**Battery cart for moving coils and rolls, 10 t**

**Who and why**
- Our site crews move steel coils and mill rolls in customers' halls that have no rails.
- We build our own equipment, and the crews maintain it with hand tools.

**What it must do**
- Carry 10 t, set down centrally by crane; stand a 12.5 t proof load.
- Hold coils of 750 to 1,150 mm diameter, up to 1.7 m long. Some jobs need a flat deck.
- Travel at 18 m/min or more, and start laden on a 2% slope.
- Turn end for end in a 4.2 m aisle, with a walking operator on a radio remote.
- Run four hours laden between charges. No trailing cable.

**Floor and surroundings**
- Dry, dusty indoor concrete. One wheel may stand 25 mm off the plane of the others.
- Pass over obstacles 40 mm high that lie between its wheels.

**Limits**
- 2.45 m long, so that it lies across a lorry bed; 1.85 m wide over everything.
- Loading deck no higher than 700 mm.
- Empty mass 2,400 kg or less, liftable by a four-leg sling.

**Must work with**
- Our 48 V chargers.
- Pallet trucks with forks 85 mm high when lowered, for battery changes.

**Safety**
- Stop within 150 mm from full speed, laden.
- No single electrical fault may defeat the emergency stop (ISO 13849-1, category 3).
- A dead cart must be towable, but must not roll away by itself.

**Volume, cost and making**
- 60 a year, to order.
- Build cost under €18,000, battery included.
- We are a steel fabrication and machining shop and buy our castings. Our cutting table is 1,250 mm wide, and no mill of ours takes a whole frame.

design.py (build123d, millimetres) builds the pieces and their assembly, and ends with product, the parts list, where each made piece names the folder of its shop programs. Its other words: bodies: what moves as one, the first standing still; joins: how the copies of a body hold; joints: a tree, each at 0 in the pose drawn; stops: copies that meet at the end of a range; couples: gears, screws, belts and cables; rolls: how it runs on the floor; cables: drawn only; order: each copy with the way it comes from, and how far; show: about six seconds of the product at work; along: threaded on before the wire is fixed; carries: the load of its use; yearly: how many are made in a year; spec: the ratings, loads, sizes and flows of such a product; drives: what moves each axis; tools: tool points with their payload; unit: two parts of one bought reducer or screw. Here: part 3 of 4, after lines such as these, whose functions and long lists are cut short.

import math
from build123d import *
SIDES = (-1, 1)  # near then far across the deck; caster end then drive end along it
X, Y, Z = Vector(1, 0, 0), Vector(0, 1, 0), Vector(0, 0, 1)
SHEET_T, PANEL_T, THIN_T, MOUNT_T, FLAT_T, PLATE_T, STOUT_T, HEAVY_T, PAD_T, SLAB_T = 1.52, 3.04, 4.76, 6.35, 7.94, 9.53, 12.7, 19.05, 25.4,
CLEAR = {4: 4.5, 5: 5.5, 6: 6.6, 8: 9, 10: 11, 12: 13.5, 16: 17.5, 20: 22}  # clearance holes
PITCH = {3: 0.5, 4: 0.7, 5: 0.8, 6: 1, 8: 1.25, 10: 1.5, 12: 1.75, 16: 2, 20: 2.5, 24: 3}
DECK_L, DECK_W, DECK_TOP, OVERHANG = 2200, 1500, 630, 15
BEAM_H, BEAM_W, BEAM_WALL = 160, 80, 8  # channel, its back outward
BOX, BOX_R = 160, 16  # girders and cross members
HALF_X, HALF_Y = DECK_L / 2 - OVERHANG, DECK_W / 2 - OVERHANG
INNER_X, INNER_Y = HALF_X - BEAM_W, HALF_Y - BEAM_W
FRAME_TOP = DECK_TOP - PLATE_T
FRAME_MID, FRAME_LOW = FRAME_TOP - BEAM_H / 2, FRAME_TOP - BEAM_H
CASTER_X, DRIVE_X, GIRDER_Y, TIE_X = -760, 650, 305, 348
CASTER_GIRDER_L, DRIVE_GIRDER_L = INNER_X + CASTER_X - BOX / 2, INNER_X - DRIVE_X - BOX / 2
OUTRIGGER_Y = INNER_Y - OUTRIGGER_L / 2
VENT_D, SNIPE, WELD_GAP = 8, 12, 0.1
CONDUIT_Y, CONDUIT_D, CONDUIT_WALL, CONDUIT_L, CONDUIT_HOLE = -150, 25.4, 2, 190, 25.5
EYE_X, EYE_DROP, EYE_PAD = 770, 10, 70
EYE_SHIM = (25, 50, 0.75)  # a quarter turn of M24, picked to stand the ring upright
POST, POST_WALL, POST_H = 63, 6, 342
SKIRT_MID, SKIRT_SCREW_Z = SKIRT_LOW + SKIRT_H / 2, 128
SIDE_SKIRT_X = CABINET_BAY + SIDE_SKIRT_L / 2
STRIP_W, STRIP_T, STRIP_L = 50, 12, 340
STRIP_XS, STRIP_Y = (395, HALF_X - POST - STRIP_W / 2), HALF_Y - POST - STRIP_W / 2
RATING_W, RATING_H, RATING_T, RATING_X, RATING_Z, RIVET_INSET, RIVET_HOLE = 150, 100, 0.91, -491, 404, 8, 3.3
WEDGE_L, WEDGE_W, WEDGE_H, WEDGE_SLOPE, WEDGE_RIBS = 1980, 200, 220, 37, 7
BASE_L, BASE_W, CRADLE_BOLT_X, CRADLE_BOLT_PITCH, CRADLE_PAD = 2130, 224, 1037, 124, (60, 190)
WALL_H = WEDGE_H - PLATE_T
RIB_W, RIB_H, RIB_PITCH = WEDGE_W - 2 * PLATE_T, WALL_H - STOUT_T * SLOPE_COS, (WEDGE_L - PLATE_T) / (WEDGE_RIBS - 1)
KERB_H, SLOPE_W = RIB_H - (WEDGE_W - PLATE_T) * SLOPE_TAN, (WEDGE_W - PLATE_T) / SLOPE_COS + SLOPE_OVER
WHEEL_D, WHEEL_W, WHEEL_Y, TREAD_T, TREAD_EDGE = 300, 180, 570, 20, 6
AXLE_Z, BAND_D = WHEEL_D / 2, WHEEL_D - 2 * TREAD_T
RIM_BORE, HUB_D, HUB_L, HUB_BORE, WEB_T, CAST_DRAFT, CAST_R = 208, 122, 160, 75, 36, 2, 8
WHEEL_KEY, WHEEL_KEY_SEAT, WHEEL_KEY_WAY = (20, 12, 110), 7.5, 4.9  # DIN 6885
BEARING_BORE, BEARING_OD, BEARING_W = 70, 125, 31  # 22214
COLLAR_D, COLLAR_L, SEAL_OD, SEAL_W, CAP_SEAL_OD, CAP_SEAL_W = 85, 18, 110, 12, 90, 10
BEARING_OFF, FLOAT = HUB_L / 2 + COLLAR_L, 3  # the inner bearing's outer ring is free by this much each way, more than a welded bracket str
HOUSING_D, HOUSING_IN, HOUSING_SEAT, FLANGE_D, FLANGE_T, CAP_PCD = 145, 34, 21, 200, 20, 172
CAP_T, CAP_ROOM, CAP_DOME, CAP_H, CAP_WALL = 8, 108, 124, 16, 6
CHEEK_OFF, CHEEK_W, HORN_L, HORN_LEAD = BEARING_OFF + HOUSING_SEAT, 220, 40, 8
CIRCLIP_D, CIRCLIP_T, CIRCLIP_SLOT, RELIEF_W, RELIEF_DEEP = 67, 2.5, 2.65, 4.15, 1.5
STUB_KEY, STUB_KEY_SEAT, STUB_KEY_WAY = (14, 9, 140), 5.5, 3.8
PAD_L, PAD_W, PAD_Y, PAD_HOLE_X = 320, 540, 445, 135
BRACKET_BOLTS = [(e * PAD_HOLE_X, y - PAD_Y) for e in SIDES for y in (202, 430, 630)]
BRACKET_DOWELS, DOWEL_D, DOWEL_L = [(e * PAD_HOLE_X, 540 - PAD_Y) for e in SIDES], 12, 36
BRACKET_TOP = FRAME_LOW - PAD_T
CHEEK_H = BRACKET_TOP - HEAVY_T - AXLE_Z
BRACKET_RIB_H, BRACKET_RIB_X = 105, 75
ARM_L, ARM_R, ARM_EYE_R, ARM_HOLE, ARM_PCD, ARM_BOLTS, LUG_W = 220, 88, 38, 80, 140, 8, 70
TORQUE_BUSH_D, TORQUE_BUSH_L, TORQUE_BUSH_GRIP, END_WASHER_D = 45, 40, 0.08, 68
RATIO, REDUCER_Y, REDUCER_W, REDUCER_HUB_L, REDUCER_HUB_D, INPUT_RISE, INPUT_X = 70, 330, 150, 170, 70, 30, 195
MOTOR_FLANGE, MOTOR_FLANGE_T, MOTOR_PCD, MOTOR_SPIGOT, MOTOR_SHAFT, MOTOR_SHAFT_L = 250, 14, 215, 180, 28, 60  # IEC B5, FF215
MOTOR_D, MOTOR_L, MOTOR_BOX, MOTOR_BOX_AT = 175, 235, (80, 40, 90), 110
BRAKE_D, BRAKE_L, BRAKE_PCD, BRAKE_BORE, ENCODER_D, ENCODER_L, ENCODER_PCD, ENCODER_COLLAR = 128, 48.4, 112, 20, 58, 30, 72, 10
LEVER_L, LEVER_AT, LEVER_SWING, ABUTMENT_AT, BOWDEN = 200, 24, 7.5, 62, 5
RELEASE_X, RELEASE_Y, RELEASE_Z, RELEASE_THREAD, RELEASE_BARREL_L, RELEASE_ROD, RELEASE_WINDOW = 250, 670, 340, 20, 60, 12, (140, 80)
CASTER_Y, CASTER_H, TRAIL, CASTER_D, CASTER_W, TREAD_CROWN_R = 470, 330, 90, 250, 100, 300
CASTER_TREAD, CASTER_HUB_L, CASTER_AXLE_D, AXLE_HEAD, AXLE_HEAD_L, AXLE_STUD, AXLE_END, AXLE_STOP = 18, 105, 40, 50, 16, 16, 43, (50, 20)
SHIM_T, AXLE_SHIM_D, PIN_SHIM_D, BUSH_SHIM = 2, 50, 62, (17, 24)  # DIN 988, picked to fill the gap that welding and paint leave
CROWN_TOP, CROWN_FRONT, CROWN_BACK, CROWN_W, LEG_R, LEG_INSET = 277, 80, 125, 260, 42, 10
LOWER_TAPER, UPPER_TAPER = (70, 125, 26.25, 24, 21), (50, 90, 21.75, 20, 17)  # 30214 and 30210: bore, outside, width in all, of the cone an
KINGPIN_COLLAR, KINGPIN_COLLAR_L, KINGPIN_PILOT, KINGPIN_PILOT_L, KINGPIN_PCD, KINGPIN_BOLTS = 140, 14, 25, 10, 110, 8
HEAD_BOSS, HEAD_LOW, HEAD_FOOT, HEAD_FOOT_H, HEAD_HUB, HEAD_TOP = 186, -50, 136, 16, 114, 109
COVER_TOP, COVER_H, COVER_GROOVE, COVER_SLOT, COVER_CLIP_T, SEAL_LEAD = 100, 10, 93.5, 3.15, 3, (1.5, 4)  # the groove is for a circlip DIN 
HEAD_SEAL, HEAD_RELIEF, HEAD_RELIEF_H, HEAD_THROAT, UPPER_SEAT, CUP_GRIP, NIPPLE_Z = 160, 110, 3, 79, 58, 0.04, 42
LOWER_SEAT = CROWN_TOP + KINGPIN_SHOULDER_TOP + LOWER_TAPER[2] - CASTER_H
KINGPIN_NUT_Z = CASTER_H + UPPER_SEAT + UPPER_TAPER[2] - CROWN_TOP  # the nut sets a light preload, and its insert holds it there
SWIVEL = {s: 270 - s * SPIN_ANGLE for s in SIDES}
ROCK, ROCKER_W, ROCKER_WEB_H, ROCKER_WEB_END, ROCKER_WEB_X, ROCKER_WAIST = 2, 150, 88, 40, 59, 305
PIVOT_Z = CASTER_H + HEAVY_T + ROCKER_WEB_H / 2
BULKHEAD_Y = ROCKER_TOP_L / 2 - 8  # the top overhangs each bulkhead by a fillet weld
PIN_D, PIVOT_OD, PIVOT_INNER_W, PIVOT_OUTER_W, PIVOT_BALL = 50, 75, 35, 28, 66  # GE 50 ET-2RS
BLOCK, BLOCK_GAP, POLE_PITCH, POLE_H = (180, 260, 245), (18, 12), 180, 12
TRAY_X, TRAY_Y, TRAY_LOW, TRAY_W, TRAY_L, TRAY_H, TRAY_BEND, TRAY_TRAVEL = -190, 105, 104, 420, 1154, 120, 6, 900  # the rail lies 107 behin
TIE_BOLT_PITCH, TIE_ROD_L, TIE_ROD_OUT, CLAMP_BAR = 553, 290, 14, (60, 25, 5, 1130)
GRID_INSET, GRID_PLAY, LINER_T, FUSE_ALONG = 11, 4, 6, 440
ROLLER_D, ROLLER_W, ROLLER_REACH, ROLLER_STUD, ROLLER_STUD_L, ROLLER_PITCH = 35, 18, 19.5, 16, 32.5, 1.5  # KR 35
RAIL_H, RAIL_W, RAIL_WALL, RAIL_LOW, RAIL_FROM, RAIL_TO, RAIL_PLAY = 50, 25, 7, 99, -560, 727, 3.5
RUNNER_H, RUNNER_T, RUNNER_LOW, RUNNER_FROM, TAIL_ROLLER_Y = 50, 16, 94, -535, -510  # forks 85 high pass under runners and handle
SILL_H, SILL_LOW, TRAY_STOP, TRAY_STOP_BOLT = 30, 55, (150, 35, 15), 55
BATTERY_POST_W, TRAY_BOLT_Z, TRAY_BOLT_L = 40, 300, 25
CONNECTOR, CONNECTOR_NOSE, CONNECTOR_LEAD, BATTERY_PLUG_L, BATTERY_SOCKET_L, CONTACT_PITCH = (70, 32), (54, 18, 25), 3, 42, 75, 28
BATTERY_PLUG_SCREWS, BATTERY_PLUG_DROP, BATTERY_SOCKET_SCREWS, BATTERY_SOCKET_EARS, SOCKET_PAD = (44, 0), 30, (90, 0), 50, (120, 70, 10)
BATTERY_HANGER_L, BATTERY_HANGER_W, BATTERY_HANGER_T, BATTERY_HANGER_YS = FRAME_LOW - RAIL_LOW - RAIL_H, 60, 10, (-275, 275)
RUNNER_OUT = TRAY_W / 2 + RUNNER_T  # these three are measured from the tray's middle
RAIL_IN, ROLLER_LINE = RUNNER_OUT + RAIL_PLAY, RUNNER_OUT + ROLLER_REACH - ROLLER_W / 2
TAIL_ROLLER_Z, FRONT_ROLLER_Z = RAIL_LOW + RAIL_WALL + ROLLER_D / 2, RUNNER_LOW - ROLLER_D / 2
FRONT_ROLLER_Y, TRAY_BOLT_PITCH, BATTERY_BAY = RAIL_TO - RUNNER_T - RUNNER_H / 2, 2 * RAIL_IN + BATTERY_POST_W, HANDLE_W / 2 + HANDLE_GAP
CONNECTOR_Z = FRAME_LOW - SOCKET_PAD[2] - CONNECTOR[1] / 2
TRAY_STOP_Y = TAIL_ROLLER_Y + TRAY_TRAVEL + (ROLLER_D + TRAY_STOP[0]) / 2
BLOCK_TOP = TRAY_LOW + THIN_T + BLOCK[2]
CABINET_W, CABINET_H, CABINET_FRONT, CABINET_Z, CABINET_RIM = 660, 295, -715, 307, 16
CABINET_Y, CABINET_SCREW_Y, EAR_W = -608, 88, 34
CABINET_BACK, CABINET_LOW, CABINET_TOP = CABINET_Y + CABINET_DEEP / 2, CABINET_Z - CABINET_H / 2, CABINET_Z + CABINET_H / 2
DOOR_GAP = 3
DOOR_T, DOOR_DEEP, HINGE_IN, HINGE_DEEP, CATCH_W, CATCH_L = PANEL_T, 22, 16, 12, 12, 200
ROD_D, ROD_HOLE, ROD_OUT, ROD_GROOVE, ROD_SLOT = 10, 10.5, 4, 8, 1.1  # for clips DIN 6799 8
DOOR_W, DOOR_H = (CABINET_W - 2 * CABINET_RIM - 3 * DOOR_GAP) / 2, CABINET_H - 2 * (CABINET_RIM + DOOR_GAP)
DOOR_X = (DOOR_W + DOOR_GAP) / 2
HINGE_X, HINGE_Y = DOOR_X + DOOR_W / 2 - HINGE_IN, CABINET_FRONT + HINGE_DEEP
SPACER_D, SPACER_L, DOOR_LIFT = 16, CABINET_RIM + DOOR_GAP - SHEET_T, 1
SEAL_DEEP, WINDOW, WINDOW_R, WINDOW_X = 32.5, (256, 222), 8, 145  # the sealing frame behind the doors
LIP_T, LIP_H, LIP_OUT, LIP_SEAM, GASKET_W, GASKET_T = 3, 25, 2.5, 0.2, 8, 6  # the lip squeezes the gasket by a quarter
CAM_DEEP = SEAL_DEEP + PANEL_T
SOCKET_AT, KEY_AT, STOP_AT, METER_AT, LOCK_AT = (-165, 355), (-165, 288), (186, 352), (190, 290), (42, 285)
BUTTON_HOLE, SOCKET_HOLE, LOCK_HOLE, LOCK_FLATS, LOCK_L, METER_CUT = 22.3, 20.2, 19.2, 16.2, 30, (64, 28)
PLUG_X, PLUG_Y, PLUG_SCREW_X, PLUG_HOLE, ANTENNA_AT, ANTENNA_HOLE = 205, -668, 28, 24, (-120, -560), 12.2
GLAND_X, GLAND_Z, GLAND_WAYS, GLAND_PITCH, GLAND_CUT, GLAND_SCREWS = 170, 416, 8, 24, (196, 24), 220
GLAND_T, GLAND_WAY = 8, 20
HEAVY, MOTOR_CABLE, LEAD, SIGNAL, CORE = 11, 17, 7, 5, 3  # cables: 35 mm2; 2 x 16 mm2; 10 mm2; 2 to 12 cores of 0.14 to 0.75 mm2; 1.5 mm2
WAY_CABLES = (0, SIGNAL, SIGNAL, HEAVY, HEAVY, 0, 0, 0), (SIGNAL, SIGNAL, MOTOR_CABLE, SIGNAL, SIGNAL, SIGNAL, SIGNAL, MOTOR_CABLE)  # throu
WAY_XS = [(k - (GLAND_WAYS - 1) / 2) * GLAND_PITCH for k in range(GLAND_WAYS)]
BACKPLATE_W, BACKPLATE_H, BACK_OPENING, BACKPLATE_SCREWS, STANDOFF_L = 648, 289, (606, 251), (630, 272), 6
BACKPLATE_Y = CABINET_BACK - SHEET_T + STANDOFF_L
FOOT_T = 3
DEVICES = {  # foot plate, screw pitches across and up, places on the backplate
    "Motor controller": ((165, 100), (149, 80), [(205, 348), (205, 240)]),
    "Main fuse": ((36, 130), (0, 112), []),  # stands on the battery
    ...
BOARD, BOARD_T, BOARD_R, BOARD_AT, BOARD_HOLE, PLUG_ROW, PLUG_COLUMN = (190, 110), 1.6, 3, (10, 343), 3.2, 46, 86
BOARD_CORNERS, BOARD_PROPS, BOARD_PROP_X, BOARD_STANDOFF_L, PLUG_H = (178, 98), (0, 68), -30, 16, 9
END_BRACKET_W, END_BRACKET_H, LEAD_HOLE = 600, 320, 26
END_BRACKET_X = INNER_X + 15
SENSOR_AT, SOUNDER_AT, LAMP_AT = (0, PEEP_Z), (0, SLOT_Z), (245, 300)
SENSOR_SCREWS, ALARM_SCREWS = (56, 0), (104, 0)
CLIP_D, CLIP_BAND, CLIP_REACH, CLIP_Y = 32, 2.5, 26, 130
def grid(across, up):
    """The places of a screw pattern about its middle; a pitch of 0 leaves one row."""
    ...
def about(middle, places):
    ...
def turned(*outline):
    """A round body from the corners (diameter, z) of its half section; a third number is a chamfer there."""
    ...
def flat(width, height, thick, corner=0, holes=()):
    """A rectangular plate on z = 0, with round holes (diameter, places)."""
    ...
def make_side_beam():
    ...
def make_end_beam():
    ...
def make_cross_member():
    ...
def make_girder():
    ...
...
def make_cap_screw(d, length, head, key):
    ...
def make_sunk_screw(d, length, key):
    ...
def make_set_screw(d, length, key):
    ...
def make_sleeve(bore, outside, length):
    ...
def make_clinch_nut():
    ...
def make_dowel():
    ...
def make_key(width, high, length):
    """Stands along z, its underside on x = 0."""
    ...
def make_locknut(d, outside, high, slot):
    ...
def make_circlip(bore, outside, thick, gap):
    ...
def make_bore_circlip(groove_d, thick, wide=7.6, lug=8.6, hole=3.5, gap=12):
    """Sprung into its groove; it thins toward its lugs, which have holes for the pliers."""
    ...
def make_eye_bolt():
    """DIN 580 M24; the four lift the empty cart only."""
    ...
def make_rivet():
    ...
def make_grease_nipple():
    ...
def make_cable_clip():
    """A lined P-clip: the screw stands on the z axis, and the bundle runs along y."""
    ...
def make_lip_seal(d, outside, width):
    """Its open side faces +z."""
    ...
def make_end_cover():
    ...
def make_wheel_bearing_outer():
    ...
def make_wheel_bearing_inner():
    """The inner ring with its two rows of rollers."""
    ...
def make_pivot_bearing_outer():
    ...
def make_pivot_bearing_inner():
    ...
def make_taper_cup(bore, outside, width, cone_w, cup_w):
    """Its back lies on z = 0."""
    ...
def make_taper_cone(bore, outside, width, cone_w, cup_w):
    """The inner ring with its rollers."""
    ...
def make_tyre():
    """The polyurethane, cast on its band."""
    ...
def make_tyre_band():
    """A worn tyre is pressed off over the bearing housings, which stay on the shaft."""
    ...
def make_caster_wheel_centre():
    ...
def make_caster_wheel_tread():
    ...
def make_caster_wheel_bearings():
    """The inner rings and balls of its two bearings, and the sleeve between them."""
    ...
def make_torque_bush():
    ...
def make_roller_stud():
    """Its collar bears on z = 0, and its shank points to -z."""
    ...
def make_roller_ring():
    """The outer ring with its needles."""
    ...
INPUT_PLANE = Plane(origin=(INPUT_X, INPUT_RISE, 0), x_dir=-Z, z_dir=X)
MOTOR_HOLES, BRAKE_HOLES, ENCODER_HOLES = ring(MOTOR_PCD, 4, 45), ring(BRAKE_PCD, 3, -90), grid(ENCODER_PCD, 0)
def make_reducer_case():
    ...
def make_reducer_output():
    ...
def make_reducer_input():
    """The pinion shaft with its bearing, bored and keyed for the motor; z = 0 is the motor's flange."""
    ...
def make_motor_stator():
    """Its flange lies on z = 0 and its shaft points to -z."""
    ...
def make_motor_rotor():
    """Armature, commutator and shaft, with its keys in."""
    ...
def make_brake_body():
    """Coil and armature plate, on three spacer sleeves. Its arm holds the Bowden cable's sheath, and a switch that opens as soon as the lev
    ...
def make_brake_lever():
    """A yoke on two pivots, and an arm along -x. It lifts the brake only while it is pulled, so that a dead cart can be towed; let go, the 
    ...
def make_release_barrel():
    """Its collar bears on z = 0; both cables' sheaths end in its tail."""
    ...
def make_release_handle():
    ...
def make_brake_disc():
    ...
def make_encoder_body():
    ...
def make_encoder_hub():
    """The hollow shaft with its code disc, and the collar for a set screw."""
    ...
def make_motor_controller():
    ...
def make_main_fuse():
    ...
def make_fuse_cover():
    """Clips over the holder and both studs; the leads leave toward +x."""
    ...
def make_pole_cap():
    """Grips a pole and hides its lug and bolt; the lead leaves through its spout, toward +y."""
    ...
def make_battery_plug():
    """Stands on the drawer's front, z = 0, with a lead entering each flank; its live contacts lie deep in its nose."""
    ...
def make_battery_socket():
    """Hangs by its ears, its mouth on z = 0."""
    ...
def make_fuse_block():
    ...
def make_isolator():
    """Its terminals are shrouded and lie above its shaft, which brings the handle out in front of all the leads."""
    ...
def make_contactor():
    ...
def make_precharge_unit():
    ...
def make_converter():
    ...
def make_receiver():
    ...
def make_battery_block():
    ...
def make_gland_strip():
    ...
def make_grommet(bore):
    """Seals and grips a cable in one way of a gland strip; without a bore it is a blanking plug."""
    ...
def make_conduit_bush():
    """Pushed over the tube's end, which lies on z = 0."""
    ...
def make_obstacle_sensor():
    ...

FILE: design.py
def make_sounder():
    with BuildPart() as sounder:
        add(flat(ALARM_SCREWS[0] + 16, 40, FOOT_T, 6, [(CLEAR[5], grid(*ALARM_SCREWS))]))
        add(turned((0, 0), (80, 0), (90, 55), (84, 55), (26, 25), (20, 40), (0, 42)))
    return sounder.part


def make_warning_lamp():
    with BuildPart() as lamp:
        add(turned((0, 0), (88, 0), (88, 16), (82, 16), (80, 44), (66, 55), (0, 58)))
        add(flat(40, ALARM_SCREWS[0] + 16, FOOT_T, 6, [(CLEAR[5], grid(*ALARM_SCREWS[::-1]))]))
    return lamp.part


def make_charging_connector():
    """Hangs under z = 0 and opens toward -y; its leads go up. Its contacts are shrouded, and a plug opens its interlock switch before it reaches them."""
    with BuildPart() as plug:
        with BuildSketch(Plane.XZ):
            RectangleRounded(2 * PLUG_SCREW_X + 16, 28, 5, align=(Align.CENTER, Align.MAX))
        extrude(amount=42, both=True)
        with BuildSketch(Plane.XZ.offset(42)):
            with Locations(*about((0, -14), grid(33, 0))):
                RectangleRounded(27, 20, 8)
        extrude(amount=-28, mode=Mode.SUBTRACT)
        with Locations((0, -42, -14)):
            Cylinder(4 / 2, 8, rotation=(90, 0, 0))  # the switch's plunger
        with Locations(*grid(2 * PLUG_SCREW_X, 0)):
            Cylinder(CLEAR[5] / 2, 60, mode=Mode.SUBTRACT)
    return plug.part


# Panel fittings: the panel's outer face is z = 0.
# These, the gland strips and the charging connector come with their own thin seals, which are not drawn

def make_ring_nut(d, outside, high=5, panel=DOOR_T):
    return turned((d, -panel - high), (outside, -panel - high, 0.5), (outside, -panel), (d, -panel))


def make_contact_block():
    with BuildPart() as block:
        with Locations((0, 0, -45)):
            add(flat(30, 38, 32, 3))
    return block.part


def make_stop_button():
    return turned((0, -13), (22, -13, 0.5), (22, 0), (30, 0), (30, 14, 1.2), (0, 14))


def make_stop_mushroom():
    with BuildPart() as head:
        add(turned((0, 14), (18, 14), (18, 30), (60, 34), (60, 54), (0, 54)))
        fillet(head.edges().group_by(Axis.Z)[-1], 12)
    return head.part


def make_key_switch():
    with BuildPart() as switch:
        add(turned((0, -13), (22, -13, 0.5), (22, 0), (30, 0), (30, 9, 1.5), (19, 9), (19, 11), (0, 11)))
        with BuildSketch(Plane.YZ):  # its key
            with Locations((0, 13)):
                Rectangle(10, 8)
            with Locations((-3, 24)):
                RectangleRounded(40, 20, 8)
        extrude(amount=2.5, both=True)
    return switch.part


def make_pendant_socket():
    """With its dust cap on."""
    return turned((0, -16), (20, -16, 0.5), (20, 0), (28, 0), (28, 3), (26, 3), (26, 13, 2), (0, 13))


def make_antenna():
    return turned((0, -10), (12, -10, 0.5), (12, 0), (46, 0), (44, 12), (30, 17), (0, 18))


def make_battery_meter():
    with BuildPart() as meter:
        add(flat(METER_CUT[0] + 8, METER_CUT[1] + 8, 4, 3))
        with Locations((0, 0, 4)):
            Box(48, 16, 2, mode=Mode.SUBTRACT)  # its window
        with Locations((0, 0, -22)):
            add(flat(METER_CUT[0] - 0.4, METER_CUT[1] - 0.4, 22, 1))
        with Locations(*[(s * (METER_CUT[0] / 2 - 0.2), 0, -DOOR_T - 3) for s in SIDES]):
            Box(1.4, 10, 6)  # its catches
    return meter.part


def make_lock_body():
    with BuildPart() as body:
        add(turned((0, -LOCK_L), (19, -LOCK_L), (19, 0), (0, 0)))
        Box(LOCK_FLATS - 0.2, 40, 3 * LOCK_L, mode=Mode.INTERSECT)
        with Locations((0, 16)):
            add(flat(30, 88, 5, 6))
        add(turned((0, -CAM_DEEP), (12.1, -CAM_DEEP), (12.1, 2), (15.1, 2), (15.1, 6), (0, 6)), mode=Mode.SUBTRACT)
    return body.part


def make_lock_plug():
    """The key only frees it; its handle turns the cam."""
    with BuildPart() as plug:
        add(turned((0, -CAM_DEEP), (12, -CAM_DEEP), (12, 2), (15, 2), (15, 9.5, 0.5), (0, 9.5)))
        with Locations((0, 23, 5.2)):
            add(flat(18, 64, 3.5, 6))
        with Locations((0, 0, 9.5)):
            Box(2, 8, 6, mode=Mode.SUBTRACT)  # keyway
    return plug.part


def make_lock_cam():
    """Its leading edge and its tip are ramps, which draw the door onto the gasket."""
    face = [(-9, 0), (-2, 0), (18, -6)]
    with BuildPart() as cam:
        with BuildSketch(Plane.YZ.offset(9)):
            Polygon(*[(y, z - CAM_DEEP) for y, z in face], *[(y, z - CAM_DEEP - 3) for y, z in face[::-1]], align=None)
        extrude(amount=-LOCK_AT[0] - 9, dir=X)
        with BuildSketch(Plane.XZ):
            Polygon((-LOCK_AT[0], -CAM_DEEP - 2.2), (12 - LOCK_AT[0], -CAM_DEEP), (-LOCK_AT[0], -CAM_DEEP), align=None)
        extrude(amount=20, both=True, mode=Mode.SUBTRACT)
    return cam.part


# ---------------------------------------------------------------- Places

def facing(origin, normal, x_dir=None):
    """A place whose z is the normal; on an upright face its y points up."""
    normal = Vector(normal)
    return Location(Plane(origin=origin, x_dir=x_dir or (X if abs(normal.Z) > 0.5 else Z.cross(normal)), z_dir=normal))


def spread(place, points, z=0):
    return [place * Pos(x, y, z) for x, y in points]


def each(places, function):
    return [copy for place in places for copy in function(place)]


FLIP, KEY_UP = Rot(180, 0, 0), Rot(0, 0, 90)
CORNERS = [(s, e) for s in SIDES for e in SIDES]
SIDE_BEAMS = [facing((0, s * HALF_Y, FRAME_MID), -s * Y) for s in SIDES]
END_BEAMS = [facing((e * HALF_X, 0, FRAME_MID), -e * X) for e in SIDES]
CROSSES = [facing((x, 0, FRAME_MID), X) for x in (CASTER_X, DRIVE_X)]
WEDGES = [facing((0, s * GIRDER_Y, DECK_TOP), Z, s * X) for s in SIDES]  # y points outward
SIDE_SKIRTS = [facing((e * SIDE_SKIRT_X, s * (HALF_Y - PANEL_T / 2), SKIRT_MID), e * Y) * Pos(0, 0, -PANEL_T / 2) for s, e in CORNERS]
SIDE_FACES = [facing((0, s * HALF_Y, 0), s * Y) for s in SIDES]
END_FACES = [facing((e * HALF_X, 0, 0), e * X) for e in SIDES]
STRIPS = [facing((e * x, s * HALF_Y, 0), s * Y) for s, e in CORNERS for x in (FAR_STRIP_XS[e] if s > 0 else STRIP_XS)] + [face * Pos(s * STRIP_Y, 0) for face in END_FACES for s in SIDES]
END_BRACKETS = [facing((e * END_BRACKET_X, 0, 0), e * X) for e in SIDES]

AXLES = [facing((DRIVE_X, 0, AXLE_Z), s * Y) for s in SIDES]  # z is the distance from the cart's middle
WHEELS = [axle * Pos(0, 0, WHEEL_Y) for axle in AXLES]
CHEEKS = [wheel * Rot(0, turn, 0) * Pos(0, 0, CHEEK_OFF) for wheel in WHEELS for turn in (0, 180)]  # outward, inward
WHEEL_BEARINGS = [cheek * Pos(0, 0, k % 2 * FLOAT - HOUSING_SEAT) for k, cheek in enumerate(CHEEKS)]
PADS = [facing((DRIVE_X, s * PAD_Y, BRACKET_TOP), Z, s * X) for s in SIDES]
REDUCERS = [facing((DRIVE_X, s * REDUCER_Y, AXLE_Z), Y) for s in SIDES]
MOTORS = [reducer * Location(INPUT_PLANE) for reducer in REDUCERS]
BRAKES = [motor * Pos(0, 0, MOTOR_L) for motor in MOTORS]
ENCODERS = [brake * Pos(0, 0, BRAKE_L) for brake in BRAKES]
ARMS = [axle * Pos(0, 0, REDUCER_Y - REDUCER_W / 2 - STOUT_T) for axle in AXLES]
BUSHES = [arm * Pos(0, ARM_L, STOUT_T / 2) for arm in ARMS]
LEVERS = [brake * Pos(0, 0, LEVER_AT) for brake in BRAKES]
RELEASE = facing((RELEASE_X, RELEASE_Y, RELEASE_Z), Y)
HUB_ENDS = [axle * Pos(0, 0, REDUCER_Y - REDUCER_HUB_L / 2 - HEAVY_T) for axle in AXLES]

PIVOT = facing((CASTER_X, 0, PIVOT_Z), X)
HANGERS = [facing((CASTER_X + k * BOX / 2, 0, PIVOT_Z), k * X) for k in SIDES]
KEEPER, PIN = (hanger * Pos(0, 0, PIVOT_INNER_W) for hanger in HANGERS)
HEADS = [Location((CASTER_X, s * CASTER_Y, CASTER_H), (0, 0, 90 + s * 90)) for s in SIDES]  # the grease nipples face the side skirts
LOWER_CUPS, UPPER_CUPS = [head * Pos(0, 0, LOWER_SEAT) * FLIP for head in HEADS], [head * Pos(0, 0, UPPER_SEAT) for head in HEADS]
FORKS = [Location((CASTER_X, s * CASTER_Y, CROWN_TOP), (0, 0, SWIVEL[s])) for s in SIDES]
FORK_AXLES = [fork * facing((TRAIL, 0, CASTER_D / 2 - CROWN_TOP), -Y) for fork in FORKS]
CASTER_WHEELS = [axle * Pos(0, 0, k * CASTER_HUB_L / 2) for axle in FORK_AXLES for k in SIDES]

TRAY = Pos(TRAY_X, TRAY_Y, TRAY_LOW)
RAILS = [facing((TRAY_X + k * (RAIL_IN + RAIL_W), RAIL_Y, RAIL_LOW + RAIL_H / 2), -k * X, Y) for k in SIDES]
ROLLERS = [facing((TRAY_X + k * RUNNER_OUT, TAIL_ROLLER_Y, TAIL_ROLLER_Z), k * X) for k in SIDES] + [facing((TRAY_X + k * RAIL_IN, FRONT_ROLLER_Y, FRONT_ROLLER_Z), -k * X) for k in SIDES]
HANDLE = facing((TRAY_X, RAIL_TO, RUNNER_LOW), Y)
TRAY_BOLT_PLACES = spread(HANDLE, TRAY_BOLTS, FLAT_T)
BATTERY_PLUG = facing((TRAY_X, RAIL_TO, CONNECTOR_Z), -Y)
BATTERY_SOCKET = BATTERY_PLUG * Pos(0, 0, BATTERY_PLUG_L + 1)  # the posts stop the drawer before the two faces meet
SOCKET_PAD_PLACE = Pos(TRAY_X, BATTERY_SOCKET.position.Y - SOCKET_PAD[1] / 2, FRAME_LOW - SOCKET_PAD[2])

BLOCKS = spread(TRAY, BLOCK_PLACES, THIN_T)
POLES = {(k, end): block * Location((0, end * POLE_PITCH / 2, BLOCK[2]), (0, 0, 90 - 90 * end)) for k, block in enumerate(BLOCKS) for end in SIDES}  # the lead leaves along y
POLES[7, 1] *= Rot(0, 0, 180)  # the string's plus, toward the fuse
CLAMP_FLOOR = Pos(TRAY_X, TRAY_Y, BLOCK_TOP + CLAMP_BAR[2])
MAIN_FUSE = CLAMP_FLOOR * Pos(0, FUSE_ALONG)
SHELL = facing((0, CABINET_BACK, CABINET_Z), -Y)
FRONT = facing((0, CABINET_FRONT, 0), -Y)
BACKPLATE = facing((0, BACKPLATE_Y, 0), -Y)
BACK = BACKPLATE * Pos(0, CABINET_Z, -MOUNT_T)
BOARD_RISE = BOARD_STANDOFF_L - MOUNT_T
CLIPS = [facing((e * TIE_X, s * CLIP_Y, FRAME_LOW), -Z, -e * X) for e in SIDES for s in SIDES]


def devices(name):
    return spread(BACKPLATE, DEVICES[name][2])


def ways_for(cable_d):
    return [facing((s * (GLAND_X + x), BACKPLATE_Y + MOUNT_T + GLAND_T, GLAND_Z), Y) for s, ways in zip(SIDES, WAY_CABLES) for x, d in zip(WAY_XS, ways) if d == cable_d]


if __name__ == "__main__":
    def copies(piece, places):
        return [place * piece for place in places]

    assembly = Compound(children=[
        *copies(make_cross_member(), CROSSES),  # Cross member
        *copies(make_girder(), [Pos((CASTER_X + DRIVE_X) / 2, s * GIRDER_Y, FRAME_MID) for s in SIDES]),  # Girder
        *copies(make_caster_girder(), [Pos(CASTER_GIRDER_L / 2 - INNER_X, s * GIRDER_Y, FRAME_MID) for s in SIDES]),  # Caster girder
        *copies(make_drive_girder(), [Pos(INNER_X - DRIVE_GIRDER_L / 2, s * GIRDER_Y, FRAME_MID) for s in SIDES]),  # Drive girder
        *copies(make_cross_tie(), [facing((e * (TIE_X + BEAM_W / 2), 0, FRAME_MID), -e * X) for e in SIDES]),  # Cross tie
        *copies(make_outrigger(), [facing((e * (TIE_X + BEAM_W / 2), s * OUTRIGGER_Y, FRAME_MID), -e * X) for s, e in CORNERS]),  # Outrigger
        *copies(make_conduit(), [Pos(x, CONDUIT_Y, FRAME_MID) for x in (CASTER_X, DRIVE_X)]),  # Conduit
        *copies(make_side_beam(), SIDE_BEAMS),  # Side beam
        *copies(make_end_beam(), END_BEAMS),  # End beam
        *copies(make_beam_stiffener(), [facing((x + k * (BOX - BEAM_WALL) / 2, s * (HALF_Y - BEAM_WALL), FRAME_MID), -s * X) * Pos(0, 0, -FLAT_T / 2) for s in SIDES for x in (CASTER_X, DRIVE_X) for k in SIDES]),  # Beam stiffener
        *copies(make_eye_pad(), [facing((e * EYE_X, s * (HALF_Y - BEAM_WALL), FRAME_MID - EYE_DROP), -s * Y) for s, e in CORNERS]),  # Eye pad
        END_FACES[0] * Pos(0, FRAME_MID) * make_towing_pad(),  # Towing pad-1
        facing((-HALF_X - HEAVY_T, 0, FRAME_MID - HEAVY_T / 2), Z, -X) * make_towing_eye(),  # Towing eye-1
        *copies(make_cradle_pad(), [Pos(e * CRADLE_BOLT_X, s * GIRDER_Y, FRAME_TOP - BEAM_WALL - PAD_T) for e in SIDES for s in SIDES]),  # Cradle pad
        *copies(make_deck_plate(), [facing((0, s * DECK_W / 4, FRAME_TOP), Z, s * X) for s in SIDES]),  # Deck plate
        *copies(make_corner_post(), [facing((e * HALF_X, s * HALF_Y, FRAME_LOW - POST_H / 2), -s * Y, s * e * Z) for s, e in CORNERS]),  # Corner post
        *copies(make_skirt_strip(), [strip * Pos(0, FRAME_LOW - STRIP_L / 2, -PANEL_T - STRIP_T) * KEY_UP for strip in STRIPS]),  # Skirt strip
        *copies(make_drive_pad(), PADS),  # Drive pad
        *copies(make_rocker_hanger(), HANGERS),  # Rocker hanger
        *copies(make_battery_hanger(), [facing((TRAY_X + k * ROLLER_LINE - BATTERY_HANGER_T / 2, y, FRAME_LOW - BATTERY_HANGER_L / 2), X, Z) for k in SIDES for y in BATTERY_HANGER_YS]),  # Battery hanger
        *copies(make_battery_rail(), RAILS),  # Battery rail
        *copies(make_roller_plate(), [facing((TRAY_X + k * RAIL_IN, FRONT_ROLLER_Y, SILL_LOW + ROLLER_PLATE_L / 2), k * X, Z) for k in SIDES]),  # Roller plate
        facing((TRAY_X, RAIL_TO - RUNNER_T, SILL_LOW + SILL_H / 2), Y) * make_battery_sill(),  # Battery sill-1
        *copies(make_battery_post(), [facing((TRAY_X + k * TRAY_BOLT_PITCH / 2, RAIL_TO - RUNNER_T, FRAME_LOW - BATTERY_HANGER_L / 2), Y, Z) for k in SIDES]),  # Battery post
        SOCKET_PAD_PLACE * make_socket_pad(),  # Socket pad-1
        facing((RELEASE_X, RELEASE_Y - BATTERY_HANGER_T, FRAME_LOW - RELEASE_BRACKET_L / 2), Y, Z) * make_release_bracket(),  # Release bracket-1
        *copies(make_alarm_bracket(), [bracket * Pos(0, FRAME_LOW - END_BRACKET_H / 2, -MOUNT_T) for bracket in END_BRACKETS]),  # Alarm bracket
        *copies(make_sleeve(*EYE_SHIM), [facing((EYE_X, s * HALF_Y, FRAME_MID - EYE_DROP), s * Y) for s in SIDES]),  # Eye shim
        *copies(make_eye_bolt(), [facing((e * EYE_X, s * (HALF_Y + (EYE_SHIM[2] if e > 0 else 0)), FRAME_MID - EYE_DROP), s * Y, Z) for s, e in CORNERS]),  # Lifting eye

        *copies(make_wedge_base(), WEDGES),  # Wedge base
        *copies(make_wedge_rib(), [wedge * facing((x - PLATE_T / 2, 0, PLATE_T), X) for wedge in WEDGES for x in RIB_XS]),  # Wedge rib
        *copies(make_wedge_wall(), [wedge * facing((0, WEDGE_W / 2, PLATE_T + WALL_H / 2), -Y) for wedge in WEDGES]),  # Wedge wall
        *copies(make_wedge_kerb(), [wedge * facing((0, -WEDGE_W / 2, PLATE_T + KERB_H / 2), Y) for wedge in WEDGES]),  # Wedge kerb
        *copies(make_wedge_slope(), [wedge * Location((0, RIB_W / 2, PLATE_T + RIB_H), (WEDGE_SLOPE, 0, 0)) * Pos(0, -SLOPE_W / 2) for wedge in WEDGES]),  # Wedge slope
        *copies(make_sleeve(21, 37, 3), each(WEDGES, lambda w: spread(w, grid(2 * CRADLE_BOLT_X, CRADLE_BOLT_PITCH), PLATE_T))),  # Cradle washer
        *copies(make_hex_bolt(20, 55), each(WEDGES, lambda w: spread(w, grid(2 * CRADLE_BOLT_X, CRADLE_BOLT_PITCH), PLATE_T + 3))),  # Cradle bolt

        SIDE_SKIRTS[0] * make_rating_skirt(),  # Rating skirt-1
        SIDE_SKIRTS[1] * make_side_skirt(),  # Side skirt-1
        SIDE_SKIRTS[2] * make_battery_skirt(),  # Battery skirt-1
        SIDE_SKIRTS[3] * make_motor_skirt(),  # Motor skirt-1
        *copies(make_end_skirt(), [face * Pos(0, SKIRT_MID, -PANEL_T) for face in END_FACES]),  # End skirt
        *copies(make_pan_screw(8, 16), [strip * Pos(0, SKIRT_MID + k * SKIRT_SCREW_Z) for strip in STRIPS for k in SIDES]),  # Skirt screw
        SIDE_FACES[0] * Pos(RATING_X, RATING_Z) * make_rating_plate(),  # Rating plate-1
        *copies(make_rivet(), spread(SIDE_FACES[0] * Pos(RATING_X, RATING_Z), RIVETS, RATING_T)),  # Rivet

        *copies(make_bracket_top(), [pad * Pos(0, 0, -HEAVY_T) for pad in PADS]),  # Bracket top
        *copies(make_bracket_cheek(), [wheel * Pos(0, 0, z) for wheel in WHEELS for z in (CHEEK_OFF - HEAVY_T, -CHEEK_OFF)]),  # Bracket cheek
        *copies(make_bracket_rib(), [wheel * facing((k * BRACKET_RIB_X, CHEEK_H - BRACKET_RIB_H / 2, 0), -k * X, Z) for wheel in WHEELS for k in SIDES]),  # Bracket rib
        *copies(make_torque_lug(), [bush * Pos(0, 0, z) for bush in BUSHES for z in (-LUG_GAP / 2 - HEAVY_T, LUG_GAP / 2)]),  # Torque lug
        *copies(make_dowel(), each(PADS, lambda p: spread(p, BRACKET_DOWELS, -DOWEL_L / 2 + 2))),  # Bracket dowel
        *copies(make_flange_bolt(16, 40), [p * FLIP for p in each(PADS, lambda p: spread(p, BRACKET_BOLTS, -HEAVY_T))]),  # Bracket bolt
        *copies(make_wheel_centre(), [wheel * KEY_UP for wheel in WHEELS]),  # Wheel centre
        *copies(make_tyre_band(), [wheel * KEY_UP for wheel in WHEELS]),  # Tyre band
        *copies(make_tyre(), [wheel * KEY_UP for wheel in WHEELS]),  # Tyre
        *copies(make_wheel_shaft(), [wheel * KEY_UP for wheel in WHEELS]),  # Wheel shaft
        *copies(make_key(*WHEEL_KEY), [wheel * KEY_UP * Pos(SHAFT_KEYWAYS[0][2], 0) for wheel in WHEELS]),  # Wheel key
        *copies(make_key(*STUB_KEY), [wheel * KEY_UP * Pos(SHAFT_KEYWAYS[1][2], 0, STUB_KEY_AT) for wheel in WHEELS]),  # Reducer key
        *copies(make_wheel_spacer(), [wheel * Pos(0, 0, HUB_L / 2) for wheel in WHEELS]),  # Wheel spacer
        *copies(make_bearing_housing(), CHEEKS),  # Bearing housing
        *copies(make_lip_seal(COLLAR_D, SEAL_OD, SEAL_W), [cheek * Pos(0, 0, -HOUSING_IN) for cheek in CHEEKS]),  # Housing seal
        *copies(make_wheel_bearing_outer(), WHEEL_BEARINGS),  # Wheel bearing outer ring
        *copies(make_wheel_bearing_inner(), WHEEL_BEARINGS),  # Wheel bearing inner ring
        *copies(make_locknut(BEARING_BORE, 92, 14, 8), [wheel * Pos(0, 0, BEARING_END) for wheel in WHEELS]),  # Shaft locknut
        *copies(make_circlip(CIRCLIP_D, 80, CIRCLIP_T, 8), [bearing * Pos(0, 0, BEARING_W) for bearing in WHEEL_BEARINGS[1::2]]),  # Shaft circlip
        *copies(make_outer_cap(), [cheek * Pos(0, 0, FLANGE_T) for cheek in CHEEKS[0::2]]),  # Outer cap
        *copies(make_inner_cap(), [cheek * Pos(0, 0, FLANGE_T) for cheek in CHEEKS[1::2]]),  # Inner cap
        *copies(make_lip_seal(BEARING_BORE, CAP_SEAL_OD, CAP_SEAL_W), [cheek * Pos(0, 0, FLANGE_T + CAP_H) * FLIP for cheek in CHEEKS[1::2]]),  # Cap seal
        *copies(make_flange_bolt(10, 20), each(CHEEKS, lambda c: spread(c, CAP_HOLES, FLANGE_T + CAP_T))),  # Cap bolt
        *copies(make_flange_bolt(10, 45), each(CHEEKS, lambda c: spread(c, HOUSING_HOLES, FLANGE_T + CAP_T))),  # Housing bolt
        *copies(make_reducer_case(), REDUCERS),  # Reducer case
        *copies(make_reducer_output(), [reducer * KEY_UP for reducer in REDUCERS]),  # Reducer output
        *copies(make_reducer_input(), MOTORS),  # Reducer input
        *copies(make_end_washer(), HUB_ENDS + [axle * Pos(0, 0, FORK_W / 2) for axle in FORK_AXLES]),  # End washer
        *copies(make_flange_bolt(16, 40), [end * FLIP for end in HUB_ENDS]),  # Shaft end bolt
        *copies(make_torque_arm(), ARMS),  # Torque arm
        *copies(make_flange_bolt(12, 30), each(ARMS, lambda a: spread(a * FLIP, ARM_HOLES))),  # Arm bolt
        *copies(make_torque_bush(), BUSHES),  # Torque bush
        *copies(make_sleeve(*BUSH_SHIM, SHIM_T), [bush * Pos(0, 0, z) for bush in BUSHES for z in (-LUG_GAP / 2, TORQUE_BUSH_L / 2)]),  # Torque shim
        *copies(make_flange_bolt(16, 110), [bush * Pos(0, 0, -LUG_GAP / 2 - HEAVY_T) * FLIP for bush in BUSHES]),  # Torque bolt
        *copies(make_nyloc_nut(16), [bush * Pos(0, 0, LUG_GAP / 2 + HEAVY_T) for bush in BUSHES]),  # Torque nut
        *copies(make_motor_stator(), MOTORS),  # Motor stator
        *copies(make_motor_rotor(), MOTORS),  # Motor rotor
        *copies(make_flange_bolt(12, 30), each(MOTORS, lambda m: spread(m, MOTOR_HOLES, MOTOR_FLANGE_T))),  # Motor bolt
        *copies(make_brake_body(), BRAKES),  # Brake body
        *copies(make_brake_disc(), BRAKES),  # Brake disc
        *copies(make_brake_lever(), LEVERS),  # Brake lever
        RELEASE * make_release_barrel(),  # Release barrel-1
        RELEASE * make_release_handle(),  # Release handle-1
        RELEASE * make_ring_nut(RELEASE_THREAD, 30, 8, BATTERY_HANGER_T),  # Release nut-1
        *copies(make_cap_screw(6, 60, 10, 5), each(ENCODERS, lambda e: spread(e, BRAKE_HOLES))),  # Brake screw
        *copies(make_encoder_body(), ENCODERS),  # Encoder body
        *copies(make_encoder_hub(), ENCODERS),  # Encoder hub
        *copies(make_pan_screw(4, 8), each(ENCODERS, lambda e: spread(e, ENCODER_HOLES, 2))),  # Encoder screw
        *copies(make_set_screw(4, 4, 2), [encoder * facing((0, -10, ENCODER_L + ENCODER_COLLAR / 2), -Y) for encoder in ENCODERS]),  # Encoder set screw

        Pos(CASTER_X, 0, CASTER_H) * make_rocker_sole(),  # Rocker sole-1
        *copies(make_rocker_web(), [PIVOT * Pos(0, 0, z) for z in (-ROCKER_WEB_X - PLATE_T, ROCKER_WEB_X)]),  # Rocker web
        *copies(make_rocker_bulkhead(), [facing((CASTER_X, s * BULKHEAD_Y, PIVOT_Z), -s * Y) for s in SIDES]),  # Rocker bulkhead
        Pos(CASTER_X, 0, PIVOT_Z + ROCKER_WEB_H / 2) * make_rocker_top(),  # Rocker top-1
        PIVOT * make_rocker_boss(),  # Rocker boss-1
        *copies(make_pivot_bearing_outer(), HANGERS),  # Pivot bearing outer ring
        *copies(make_pivot_bearing_inner(), HANGERS),  # Pivot bearing inner ring
        *copies(make_sleeve(PIN_D, PIN_SHIM_D, SHIM_T), [hanger * Pos(0, 0, -SHIM_T) for hanger in HANGERS]),  # Pivot shim
        PIN * make_rocker_pin(),  # Rocker pin-1
        KEEPER * make_pin_keeper(),  # Pin keeper-1
        *copies(make_flange_bolt(10, 30), spread(KEEPER, KEEPER_HOLES, STOUT_T)),  # Keeper bolt
        *copies(make_swivel_head(), HEADS),  # Swivel head
        *copies(make_flange_bolt(16, 40), spread(Pos(CASTER_X, 0, CASTER_H), CASTER_BOLT_PLACES, HEAVY_T)),  # Caster bolt
        *copies(make_grease_nipple(), [head * facing((0, -HEAD_HUB / 2, NIPPLE_Z), -Y) for head in HEADS]),  # Grease nipple
        *copies(make_lip_seal(KINGPIN_COLLAR, HEAD_SEAL, SEAL_W), [head * Pos(0, 0, HEAD_LOW + SEAL_W) * FLIP for head in HEADS]),  # Swivel seal
        *copies(make_end_cover(), [head * Pos(0, 0, COVER_TOP - COVER_H) for head in HEADS]),  # Swivel cover
        *copies(make_bore_circlip(COVER_GROOVE, COVER_CLIP_T), [head * Pos(0, 0, COVER_TOP) for head in HEADS]),  # Cover circlip
        *copies(make_taper_cup(*LOWER_TAPER), LOWER_CUPS),  # Lower bearing cup
        *copies(make_taper_cone(*LOWER_TAPER), LOWER_CUPS),  # Lower bearing cone
        *copies(make_taper_cup(*UPPER_TAPER), UPPER_CUPS),  # Upper bearing cup
        *copies(make_taper_cone(*UPPER_TAPER), UPPER_CUPS),  # Upper bearing cone
        *copies(make_kingpin(), FORKS),  # Kingpin
        *copies(make_locknut(UPPER_TAPER[0], 70, 14, 6), [fork * Pos(0, 0, KINGPIN_NUT_Z) for fork in FORKS]),  # Kingpin nut
        *copies(make_fork_crown(), [fork * Pos(0, 0, -HEAVY_T) for fork in FORKS]),  # Fork crown
        *copies(make_sunk_screw(12, 35, 8), each(FORKS, lambda f: spread(f * Pos(0, 0, -HEAVY_T) * FLIP, KINGPIN_SCREWS))),  # Kingpin screw
        *copies(make_fork_leg(), [axle * Pos(0, 0, z) for axle in FORK_AXLES for z in (-FORK_W / 2, FORK_W / 2 - STOUT_T)]),  # Fork leg
        *copies(make_axle_stop(), [axle * Pos(0, (AXLE_HEAD + AXLE_STOP[1]) / 2 + WELD_GAP, -FORK_W / 2 - PLATE_T) for axle in FORK_AXLES]),  # Axle stop
        *copies(make_caster_axle(), [axle * Pos(0, 0, -FORK_W / 2) for axle in FORK_AXLES]),  # Caster axle
        *copies(make_nyloc_nut(AXLE_STUD), [axle * Pos(0, 0, FORK_W / 2 + HEAVY_T) for axle in FORK_AXLES]),  # Axle nut
        *copies(make_sleeve(CASTER_AXLE_D, AXLE_SHIM_D, SHIM_T), [axle * Pos(0, 0, z) for axle in FORK_AXLES for z in (-CASTER_HUB_L - SHIM_T, CASTER_HUB_L)]),  # Axle shim
        *copies(make_caster_wheel_centre(), CASTER_WHEELS),  # Caster wheel centre
        *copies(make_caster_wheel_tread(), CASTER_WHEELS),  # Caster wheel tread
        *copies(make_caster_wheel_bearings(), CASTER_WHEELS),  # Caster wheel bearings

        TRAY * make_battery_tray(),  # Battery tray-1
        TRAY * Pos(0, 0, THIN_T) * make_battery_grid(),  # Battery grid-1
        TRAY * Pos(0, 0, THIN_T + FLAT_T) * make_battery_liner(),  # Battery liner-1
        *copies(make_tray_runner(), [facing((TRAY_X + k * (RUNNER_OUT - RUNNER_T / 2) - RUNNER_T / 2, RUNNER_Y, RUNNER_Z), X) for k in SIDES]),  # Tray runner
        HANDLE * make_tray_handle(),  # Tray handle-1
        *copies(make_flange_bolt(10, TRAY_BOLT_L), TRAY_BOLT_PLACES),  # Tray bolt
        *copies(make_roller_stud(), ROLLERS),  # Roller stud
        *copies(make_roller_ring(), ROLLERS),  # Roller ring
        *copies(make_plain_nut(ROLLER_STUD), [roller * FLIP * Pos(0, 0, RUNNER_T) for roller in ROLLERS]),  # Roller nut
        *copies(make_tray_stop(), [rail * Pos(TRAY_STOP_Y - RAIL_Y, 0, RAIL_WALL) for rail in RAILS]),  # Tray stop
        *copies(make_flange_bolt(10, 20), [rail * Pos(*RAIL_HOLE) * FLIP for rail in RAILS]),  # Stop bolt
        *copies(make_battery_block(), BLOCKS),  # Battery block
        facing((TRAY_X, TRAY_Y, BLOCK_TOP), Z, Y) * make_clamp_bar(),  # Clamp bar-1
        *copies(make_threaded_rod(10, TIE_ROD_L), spread(TRAY, TIE_BOLTS, TIE_ROD_L - TIE_ROD_OUT)),  # Tie rod
        *copies(make_nyloc_nut(10), spread(CLAMP_FLOOR, TIE_BOLTS) + [p * FLIP for p in spread(TRAY, TIE_BOLTS)]),  # Tie nut
        MAIN_FUSE * make_main_fuse(),  # Main fuse-1
        *copies(make_pan_screw(5, 8), spread(CLAMP_FLOOR, FUSE_SCREWS, FOOT_T)),  # Fuse screw
        MAIN_FUSE * make_fuse_cover(),  # Fuse cover-1
        *copies(make_pole_cap(), POLES.values()),  # Pole cap
        BATTERY_PLUG * make_battery_plug(),  # Battery plug-1
        BATTERY_SOCKET * make_battery_socket(),  # Battery socket-1
        *copies(make_pan_screw(5, 10), [p * FLIP for p in spread(HANDLE, BATTERY_PLUG_TAPS, -FOOT_T)]),  # Plug screw

        *copies(make_pan_screw(5, 10), [p * FLIP for p in spread(SOCKET_PAD_PLACE, SOCKET_PAD_TAPS, -FOOT_T)]),  # Socket screw

        SHELL * make_cabinet_shell(),  # Cabinet shell-1
        *copies(make_cabinet_side(), [facing((e * SHELL_W / 2, CABINET_Y, CABINET_LOW), e * X) for e in SIDES]),  # Cabinet side
        FRONT * Pos(0, CABINET_Z, -PANEL_T) * make_cabinet_front(),  # Cabinet front-1
        FRONT * Pos(0, CABINET_Z, -CAM_DEEP) * make_door_frame(),  # Door frame-1
        *copies(make_door_lip(), spread(FRONT * Pos(0, CABINET_Z), grid(2 * WINDOW_X, 0), -SEAL_DEEP)),  # Door lip
        *copies(make_door_gasket(), spread(FRONT * Pos(0, CABINET_Z), grid(2 * WINDOW_X, 0), -DOOR_T - GASKET_T)),  # Door gasket
        *copies(make_flange_bolt(8, 12), [Pos(e * TIE_X, CABINET_Y + k * CABINET_SCREW_Y, FRAME_LOW - PANEL_T) * FLIP for e in SIDES for k in SIDES]),  # Cabinet bolt
        facing((-DOOR_X, CABINET_FRONT, CABINET_Z), Y) * make_left_door(),  # Left door-1
        facing((DOOR_X, CABINET_FRONT, CABINET_Z), Y) * make_right_door(),  # Right door-1
        *copies(make_hinge_rod(), [Pos(e * HINGE_X, HINGE_Y, CABINET_Z) for e in SIDES]),  # Hinge rod
        FRONT * Pos(CATCH_W / 2 - DOOR_GAP / 2 - DOOR_T, CABINET_Z, -DOOR_DEEP - DOOR_T) * make_door_catch(),  # Door catch-1
        *copies(make_circlip(ROD_GROOVE, 16, 1, 6), [Pos(e * HINGE_X, HINGE_Y, z) for e in SIDES for z in (CABINET_LOW - 1, CABINET_TOP)]),  # Rod clip
        *copies(make_sleeve(ROD_HOLE, SPACER_D, SPACER_L), [Pos(e * HINGE_X, HINGE_Y, CABINET_LOW + SHEET_T) for e in SIDES]),  # Lower spacer
        *copies(make_sleeve(ROD_HOLE, SPACER_D, SPACER_L - DOOR_LIFT), [Pos(e * HINGE_X, HINGE_Y, CABINET_Z + DOOR_H / 2) for e in SIDES]),  # Upper spacer
        *copies(make_clinch_nut(), spread(Pos(0, 0, CABINET_LOW), PLUG_SCREW_PLACES, SHEET_T)),  # Clinch nut
        *copies(make_sleeve(5, STANDOFF_D[5], STANDOFF_L), [p * FLIP for p in spread(SHELL, STANDOFF_PLACES, SHEET_T)]),  # Backplate standoff
        SHELL * Pos(0, 0, -GASKET_T) * make_backplate_gasket(),  # Backplate gasket-1
        *copies(make_gland_strip(), [p * FLIP for p in spread(BACK, GLAND_PLACES)]),  # Gland strip
        *copies(make_pan_screw(5, 16), [p * FLIP for p in spread(BACK, GLAND_SCREW_PLACES, -GLAND_T)]),  # Gland screw
        *copies(make_grommet(0), ways_for(0)),  # Blanking plug
        *copies(make_grommet(SIGNAL), ways_for(SIGNAL)),  # Signal grommet
        *copies(make_grommet(HEAVY), ways_for(HEAVY)),  # Battery grommet
        *copies(make_grommet(MOTOR_CABLE), ways_for(MOTOR_CABLE)),  # Motor grommet
        Pos(PLUG_X, PLUG_Y, CABINET_LOW) * make_charging_connector(),  # Charging connector-1
        *copies(make_pan_screw(5, 35), [p * FLIP for p in spread(Pos(0, 0, CABINET_LOW), PLUG_SCREW_PLACES, -28)]),  # Connector screw
        Pos(*ANTENNA_AT, CABINET_LOW) * FLIP * make_antenna(),  # Antenna-1
        Pos(*ANTENNA_AT, CABINET_LOW) * FLIP * make_ring_nut(12, 19, 4, SHEET_T),  # Antenna nut-1
        FRONT * Pos(*SOCKET_AT) * make_pendant_socket(),  # Pendant socket-1
        FRONT * Pos(*SOCKET_AT) * make_ring_nut(20, 26, 3),  # Socket nut-1
        FRONT * Pos(*KEY_AT) * make_key_switch(),  # Key switch-1
        FRONT * Pos(*KEY_AT) * make_ring_nut(22, 29),  # Key switch nut-1
        FRONT * Pos(*KEY_AT) * make_contact_block(),  # Key switch contacts-1
        FRONT * Pos(*STOP_AT) * make_stop_button(),  # Stop button-1
        FRONT * Pos(*STOP_AT) * make_stop_mushroom(),  # Stop button head-1
        FRONT * Pos(*STOP_AT) * make_ring_nut(22, 29),  # Stop button nut-1
        FRONT * Pos(*STOP_AT) * make_contact_block(),  # Stop button contacts-1
        FRONT * Pos(*METER_AT) * make_battery_meter(),  # Battery meter-1
        FRONT * Pos(*LOCK_AT) * make_lock_body(),  # Lock body-1
        FRONT * Pos(*LOCK_AT) * make_ring_nut(19, 26, 4),  # Lock nut-1
        FRONT * Pos(*LOCK_AT) * make_lock_plug(),  # Lock plug-1
        FRONT * Pos(*LOCK_AT) * make_lock_cam(),  # Lock cam-1
        BACK * make_backplate(),  # Backplate-1
        *copies(make_pan_screw(5, 12), [p * FLIP for p in spread(BACK, STANDOFF_PLACES)]),  # Backplate screw
        *copies(make_motor_controller(), devices("Motor controller")),  # Motor controller
        *copies(make_fuse_block(), devices("Fuse block")),  # Fuse block
        *copies(make_isolator(), devices("Isolator")),  # Isolator
        *copies(make_contactor(), devices("Contactor")),  # Contactor
        *copies(make_precharge_unit(), devices("Pre-charge unit")),  # Pre-charge unit
        *copies(make_converter(), devices("Converter")),  # Converter
        *copies(make_receiver(), devices("Receiver")),  # Receiver
        *copies(make_pan_screw(5, 10), spread(BACKPLATE, DEVICE_SCREWS, FOOT_T)),  # Device screw
        *copies(make_sleeve(3, STANDOFF_D[3], BOARD_STANDOFF_L), spread(BACKPLATE, BOARD_SCREW_PLACES, -MOUNT_T)),  # Board standoff
        BACKPLATE * Pos(*BOARD_AT, BOARD_RISE) * make_interface_board(),  # Interface board-1
        *copies(make_pan_screw(3, 6), spread(BACKPLATE, BOARD_SCREW_PLACES, BOARD_RISE + BOARD_T)),  # Board screw

        *copies(make_obstacle_sensor(), [bracket * Pos(*SENSOR_AT) for bracket in END_BRACKETS]),  # Obstacle sensor
        *copies(make_sounder(), [bracket * Pos(*SOUNDER_AT) for bracket in END_BRACKETS]),  # Sounder
        *copies(make_warning_lamp(), [bracket * Pos(*LAMP_AT) for bracket in END_BRACKETS]),  # Warning lamp
        *copies(make_pan_screw(5, 10), each(END_BRACKETS, lambda b: spread(b, ALARM_TAPS, FOOT_T))),  # End screw
        *copies(make_conduit_bush(), [facing((x + e * CONDUIT_L / 2, CONDUIT_Y, FRAME_MID), e * X) for x in (CASTER_X, DRIVE_X) for e in SIDES]),  # Conduit bush
        *copies(make_cable_clip(), CLIPS),  # Cable clip
        *copies(make_pan_screw(6, 10), [clip * Pos(0, 0, 2) for clip in CLIPS]),  # Clip screw
    ])


# ---------------------------------------------------------------- Product

YELLOW, GREY, LIGHT_GREY, RED, DARK = "#f6a400 paint", "#3d434d paint", "#b4b5b0 paint", "#8f1f2b paint", "#26282c paint"
S355, S235, DC01, C45, ALLOY = "structural steel S355", "mild steel S235", "steel DC01", "steel C45", "alloy steel 42CrMo4"


def made(material, finish, *names):
    return {name: {"folder": name.lower().replace(" ", "_"), "material": material, "finish": finish} for name in names}


def unit(name, material, finish, grams, *threads):
    return {"bought": name, "material": material, "finish": finish, "grams": grams, **({"threads": list(threads)} if threads else {})}


def thread(male, d, low, high, at=(0, 0), pitch=None):
    return {"male": male, "d": d, "pitch": pitch or PITCH[d], "from": [*at, low], "to": [*at, high]}


def flange_bolt(d, length, grams, plain=0):
    return unit(f"hex flange bolt M{d} x {length}, class 8.8, zinc plated, DIN 6921", "steel, class 8.8", "zinc steel", grams, thread(True, d, -max(plain, 2 * PITCH[d]), -length))


def seal(d, outside, width, grams):
    return unit(f"rotary shaft seal {d} x {outside} x {width}, type A, nbr", "rubber", "black rubber", grams)


REDUCER = f"helical-bevel reducer {RATIO}:1, 1550 N m, 2300 peak, hollow shaft 50, input IEC B5 250"
MOTOR = "DC traction motor 48 V 2.5 kW 1500 rpm, 62 A, with thermal switch and plug, IP54, IEC B5 250"
BRAKE = "spring-applied brake 16 N m, 24 V 30 W, bore 20, 128 x 48.4, with self-returning hand release for a Bowden cable, NC release switch and plug"
RELEASE_PULL = "non-locking T-handle pull control with two Bowden cables, barrel M20 x 1.5"
FUSE = "fuse 200 A 80 V in its holder, with insulating cover"
DRAWER_CONNECTOR = "blind-mate two-pole battery connector 80 V 250 A, keyed, finger-proof, floating by 5"
ENCODER = "incremental encoder 1024 lines, 5 V, hollow shaft 12, with plug"
WHEEL_BEARING = "spherical roller bearing 22214, 70 x 125 x 31"
LOWER_BEARING = "taper roller bearing 30214, 70 x 125 x 26.25"
UPPER_BEARING = "taper roller bearing 30210, 50 x 90 x 21.75"
PIVOT_BEARING = "spherical plain bearing GE 50 ET-2RS, PTFE-lined, sealed, 50 x 75 x 35"
TYRE = "press-on tyre 300 x 180 for a rim of 244, polyurethane 95 Shore A on a steel band, 4800 kg"
CASTER_WHEEL = "crowned polyurethane wheel 250 x 100, bore 40, ball-bearing, cast iron, 2200 kg"
ROLLER = "sealed stud-type track roller KR 35 PP, needle bearing, stud M16 x 1.5"
STOP_BUTTON = "emergency stop button 22 mm, 60 mm head, twist release, 2 NC, IP65"
KEY_SWITCH = "lockable selector switch 22 mm, 2 positions, maintained, 1 NO, 10 A, IP65"
SOCKET = "GX aviation connector, 20 mm panel socket, 12 pins, with bridging cap, IP65"
ANTENNA = "puck antenna 433 MHz, stud M12, IP67"
LOCK = "cabinet cam lock with flat handle, 30 x 88, barrel 19 x 30, IP65"
BEARING_STEEL = "bearing steel 100Cr6"

PIECES = {
    **made(S355, YELLOW, "Cross member", "Girder", "Caster girder", "Drive girder", "Cross tie", "Outrigger", "Side beam", "End beam", "Beam stiffener", "Eye pad", "Towing pad", "Towing eye", "Cradle pad", "Deck plate", "Drive pad", "Rocker hanger",
           "Wedge base", "Wedge rib", "Wedge wall", "Wedge kerb", "Wedge slope"),
    **made(S235, YELLOW, "Conduit", "Corner post"),
    **made(S235, DARK, "Skirt strip", "Battery hanger", "Battery rail", "Roller plate", "Battery sill", "Battery post", "Socket pad", "Release bracket", "Alarm bracket", "Battery grid", "Clamp bar"),
    **made(S235, GREY, "Rating skirt", "Side skirt", "Battery skirt", "Motor skirt", "End skirt", "Battery tray", "Tray runner", "Tray handle"),
    **made("aluminium 5052-H32", "aluminium", "Rating plate"),
    **made(S355, DARK, "Bracket top", "Bracket cheek", "Bracket rib", "Torque lug", "Torque arm", "Rocker sole", "Rocker web", "Rocker bulkhead", "Rocker top", "Rocker boss", "Fork crown", "Fork leg", "Axle stop"),
    **made(S355, "zinc steel", "End washer", "Pin keeper"),
    **made("ductile iron", RED, "Wheel centre"),
    **made("ductile iron", DARK, "Swivel head"),
    **made(ALLOY, "blackened steel", "Wheel shaft", "Rocker pin"),
    **made(C45, "blackened steel", "Wheel spacer", "Bearing housing", "Outer cap", "Inner cap", "Kingpin", "Caster axle"),
    **made(DC01, LIGHT_GREY, "Cabinet shell"),
    **made(S235, LIGHT_GREY, "Cabinet side", "Cabinet front", "Door frame", "Door lip", "Left door", "Right door", "Door catch"),
    **made(C45, "zinc steel", "Hinge rod"),
    **made("foam", "black rubber", "Door gasket", "Backplate gasket", "Battery liner"),
    **made(S235, "zinc steel", "Backplate", "Tray stop"),
    **made("FR4", "green", "Interface board"),

    "Eye shim": unit("shim washer 25 x 50 x 0.75, steel", "spring steel", "bright steel", 8.7),
    "Lifting eye": unit("eye bolt DIN580 M24, 1800 kg, steel C15E", "forged steel C15E", "#e08a00 paint", 809, thread(True, 24, -36, 0)),
    "Cradle bolt": {"bought": "ISO4017 M20x55", "finish": "blackened steel"},
    "Cradle washer": {"bought": "ISO7089 M20", "finish": "blackened steel"},
    **{name: {"bought": size} for name, size in {
        "Skirt screw": "ISO7045 M8x16", "Bracket dowel": "ISO2338 12x36", "Brake screw": "ISO4762 M6x60", "Encoder screw": "ISO7045 M4x8", "Encoder set screw": "ISO4026 M4x4", "Kingpin screw": "ISO10642 M12x35",
        "Tie rod": "ROD M10x290", "Tie nut": "ISO7040 M10", "Axle nut": "ISO7040 M16", "Rod clip": "DIN6799 8", "Fuse screw": "ISO7045 M5x8", "Clinch nut": "CLINCH M5", "Backplate standoff": "STANDOFF M5x6", "Gland screw": "ISO7045 M5x16",
        "Connector screw": "ISO7045 M5x35", "Backplate screw": "ISO7045 M5x12", "Device screw": "ISO7045 M5x10", "Board standoff": "STANDOFF M3x16", "Board screw": "ISO7045 M3x6", "End screw": "ISO7045 M5x10",
        "Clip screw": "ISO7045 M6x10", "Roller nut": "ISO4032 M16x1.5", "Torque nut": "ISO7040 M16", "Plug screw": "ISO7045 M5x10", "Socket screw": "ISO7045 M5x10"}.items()},
    "Rivet": {**unit("dome-head blind rivet 3.2 x 8", "aluminium AlMg3.5", "aluminium", 0.4), "set": True},
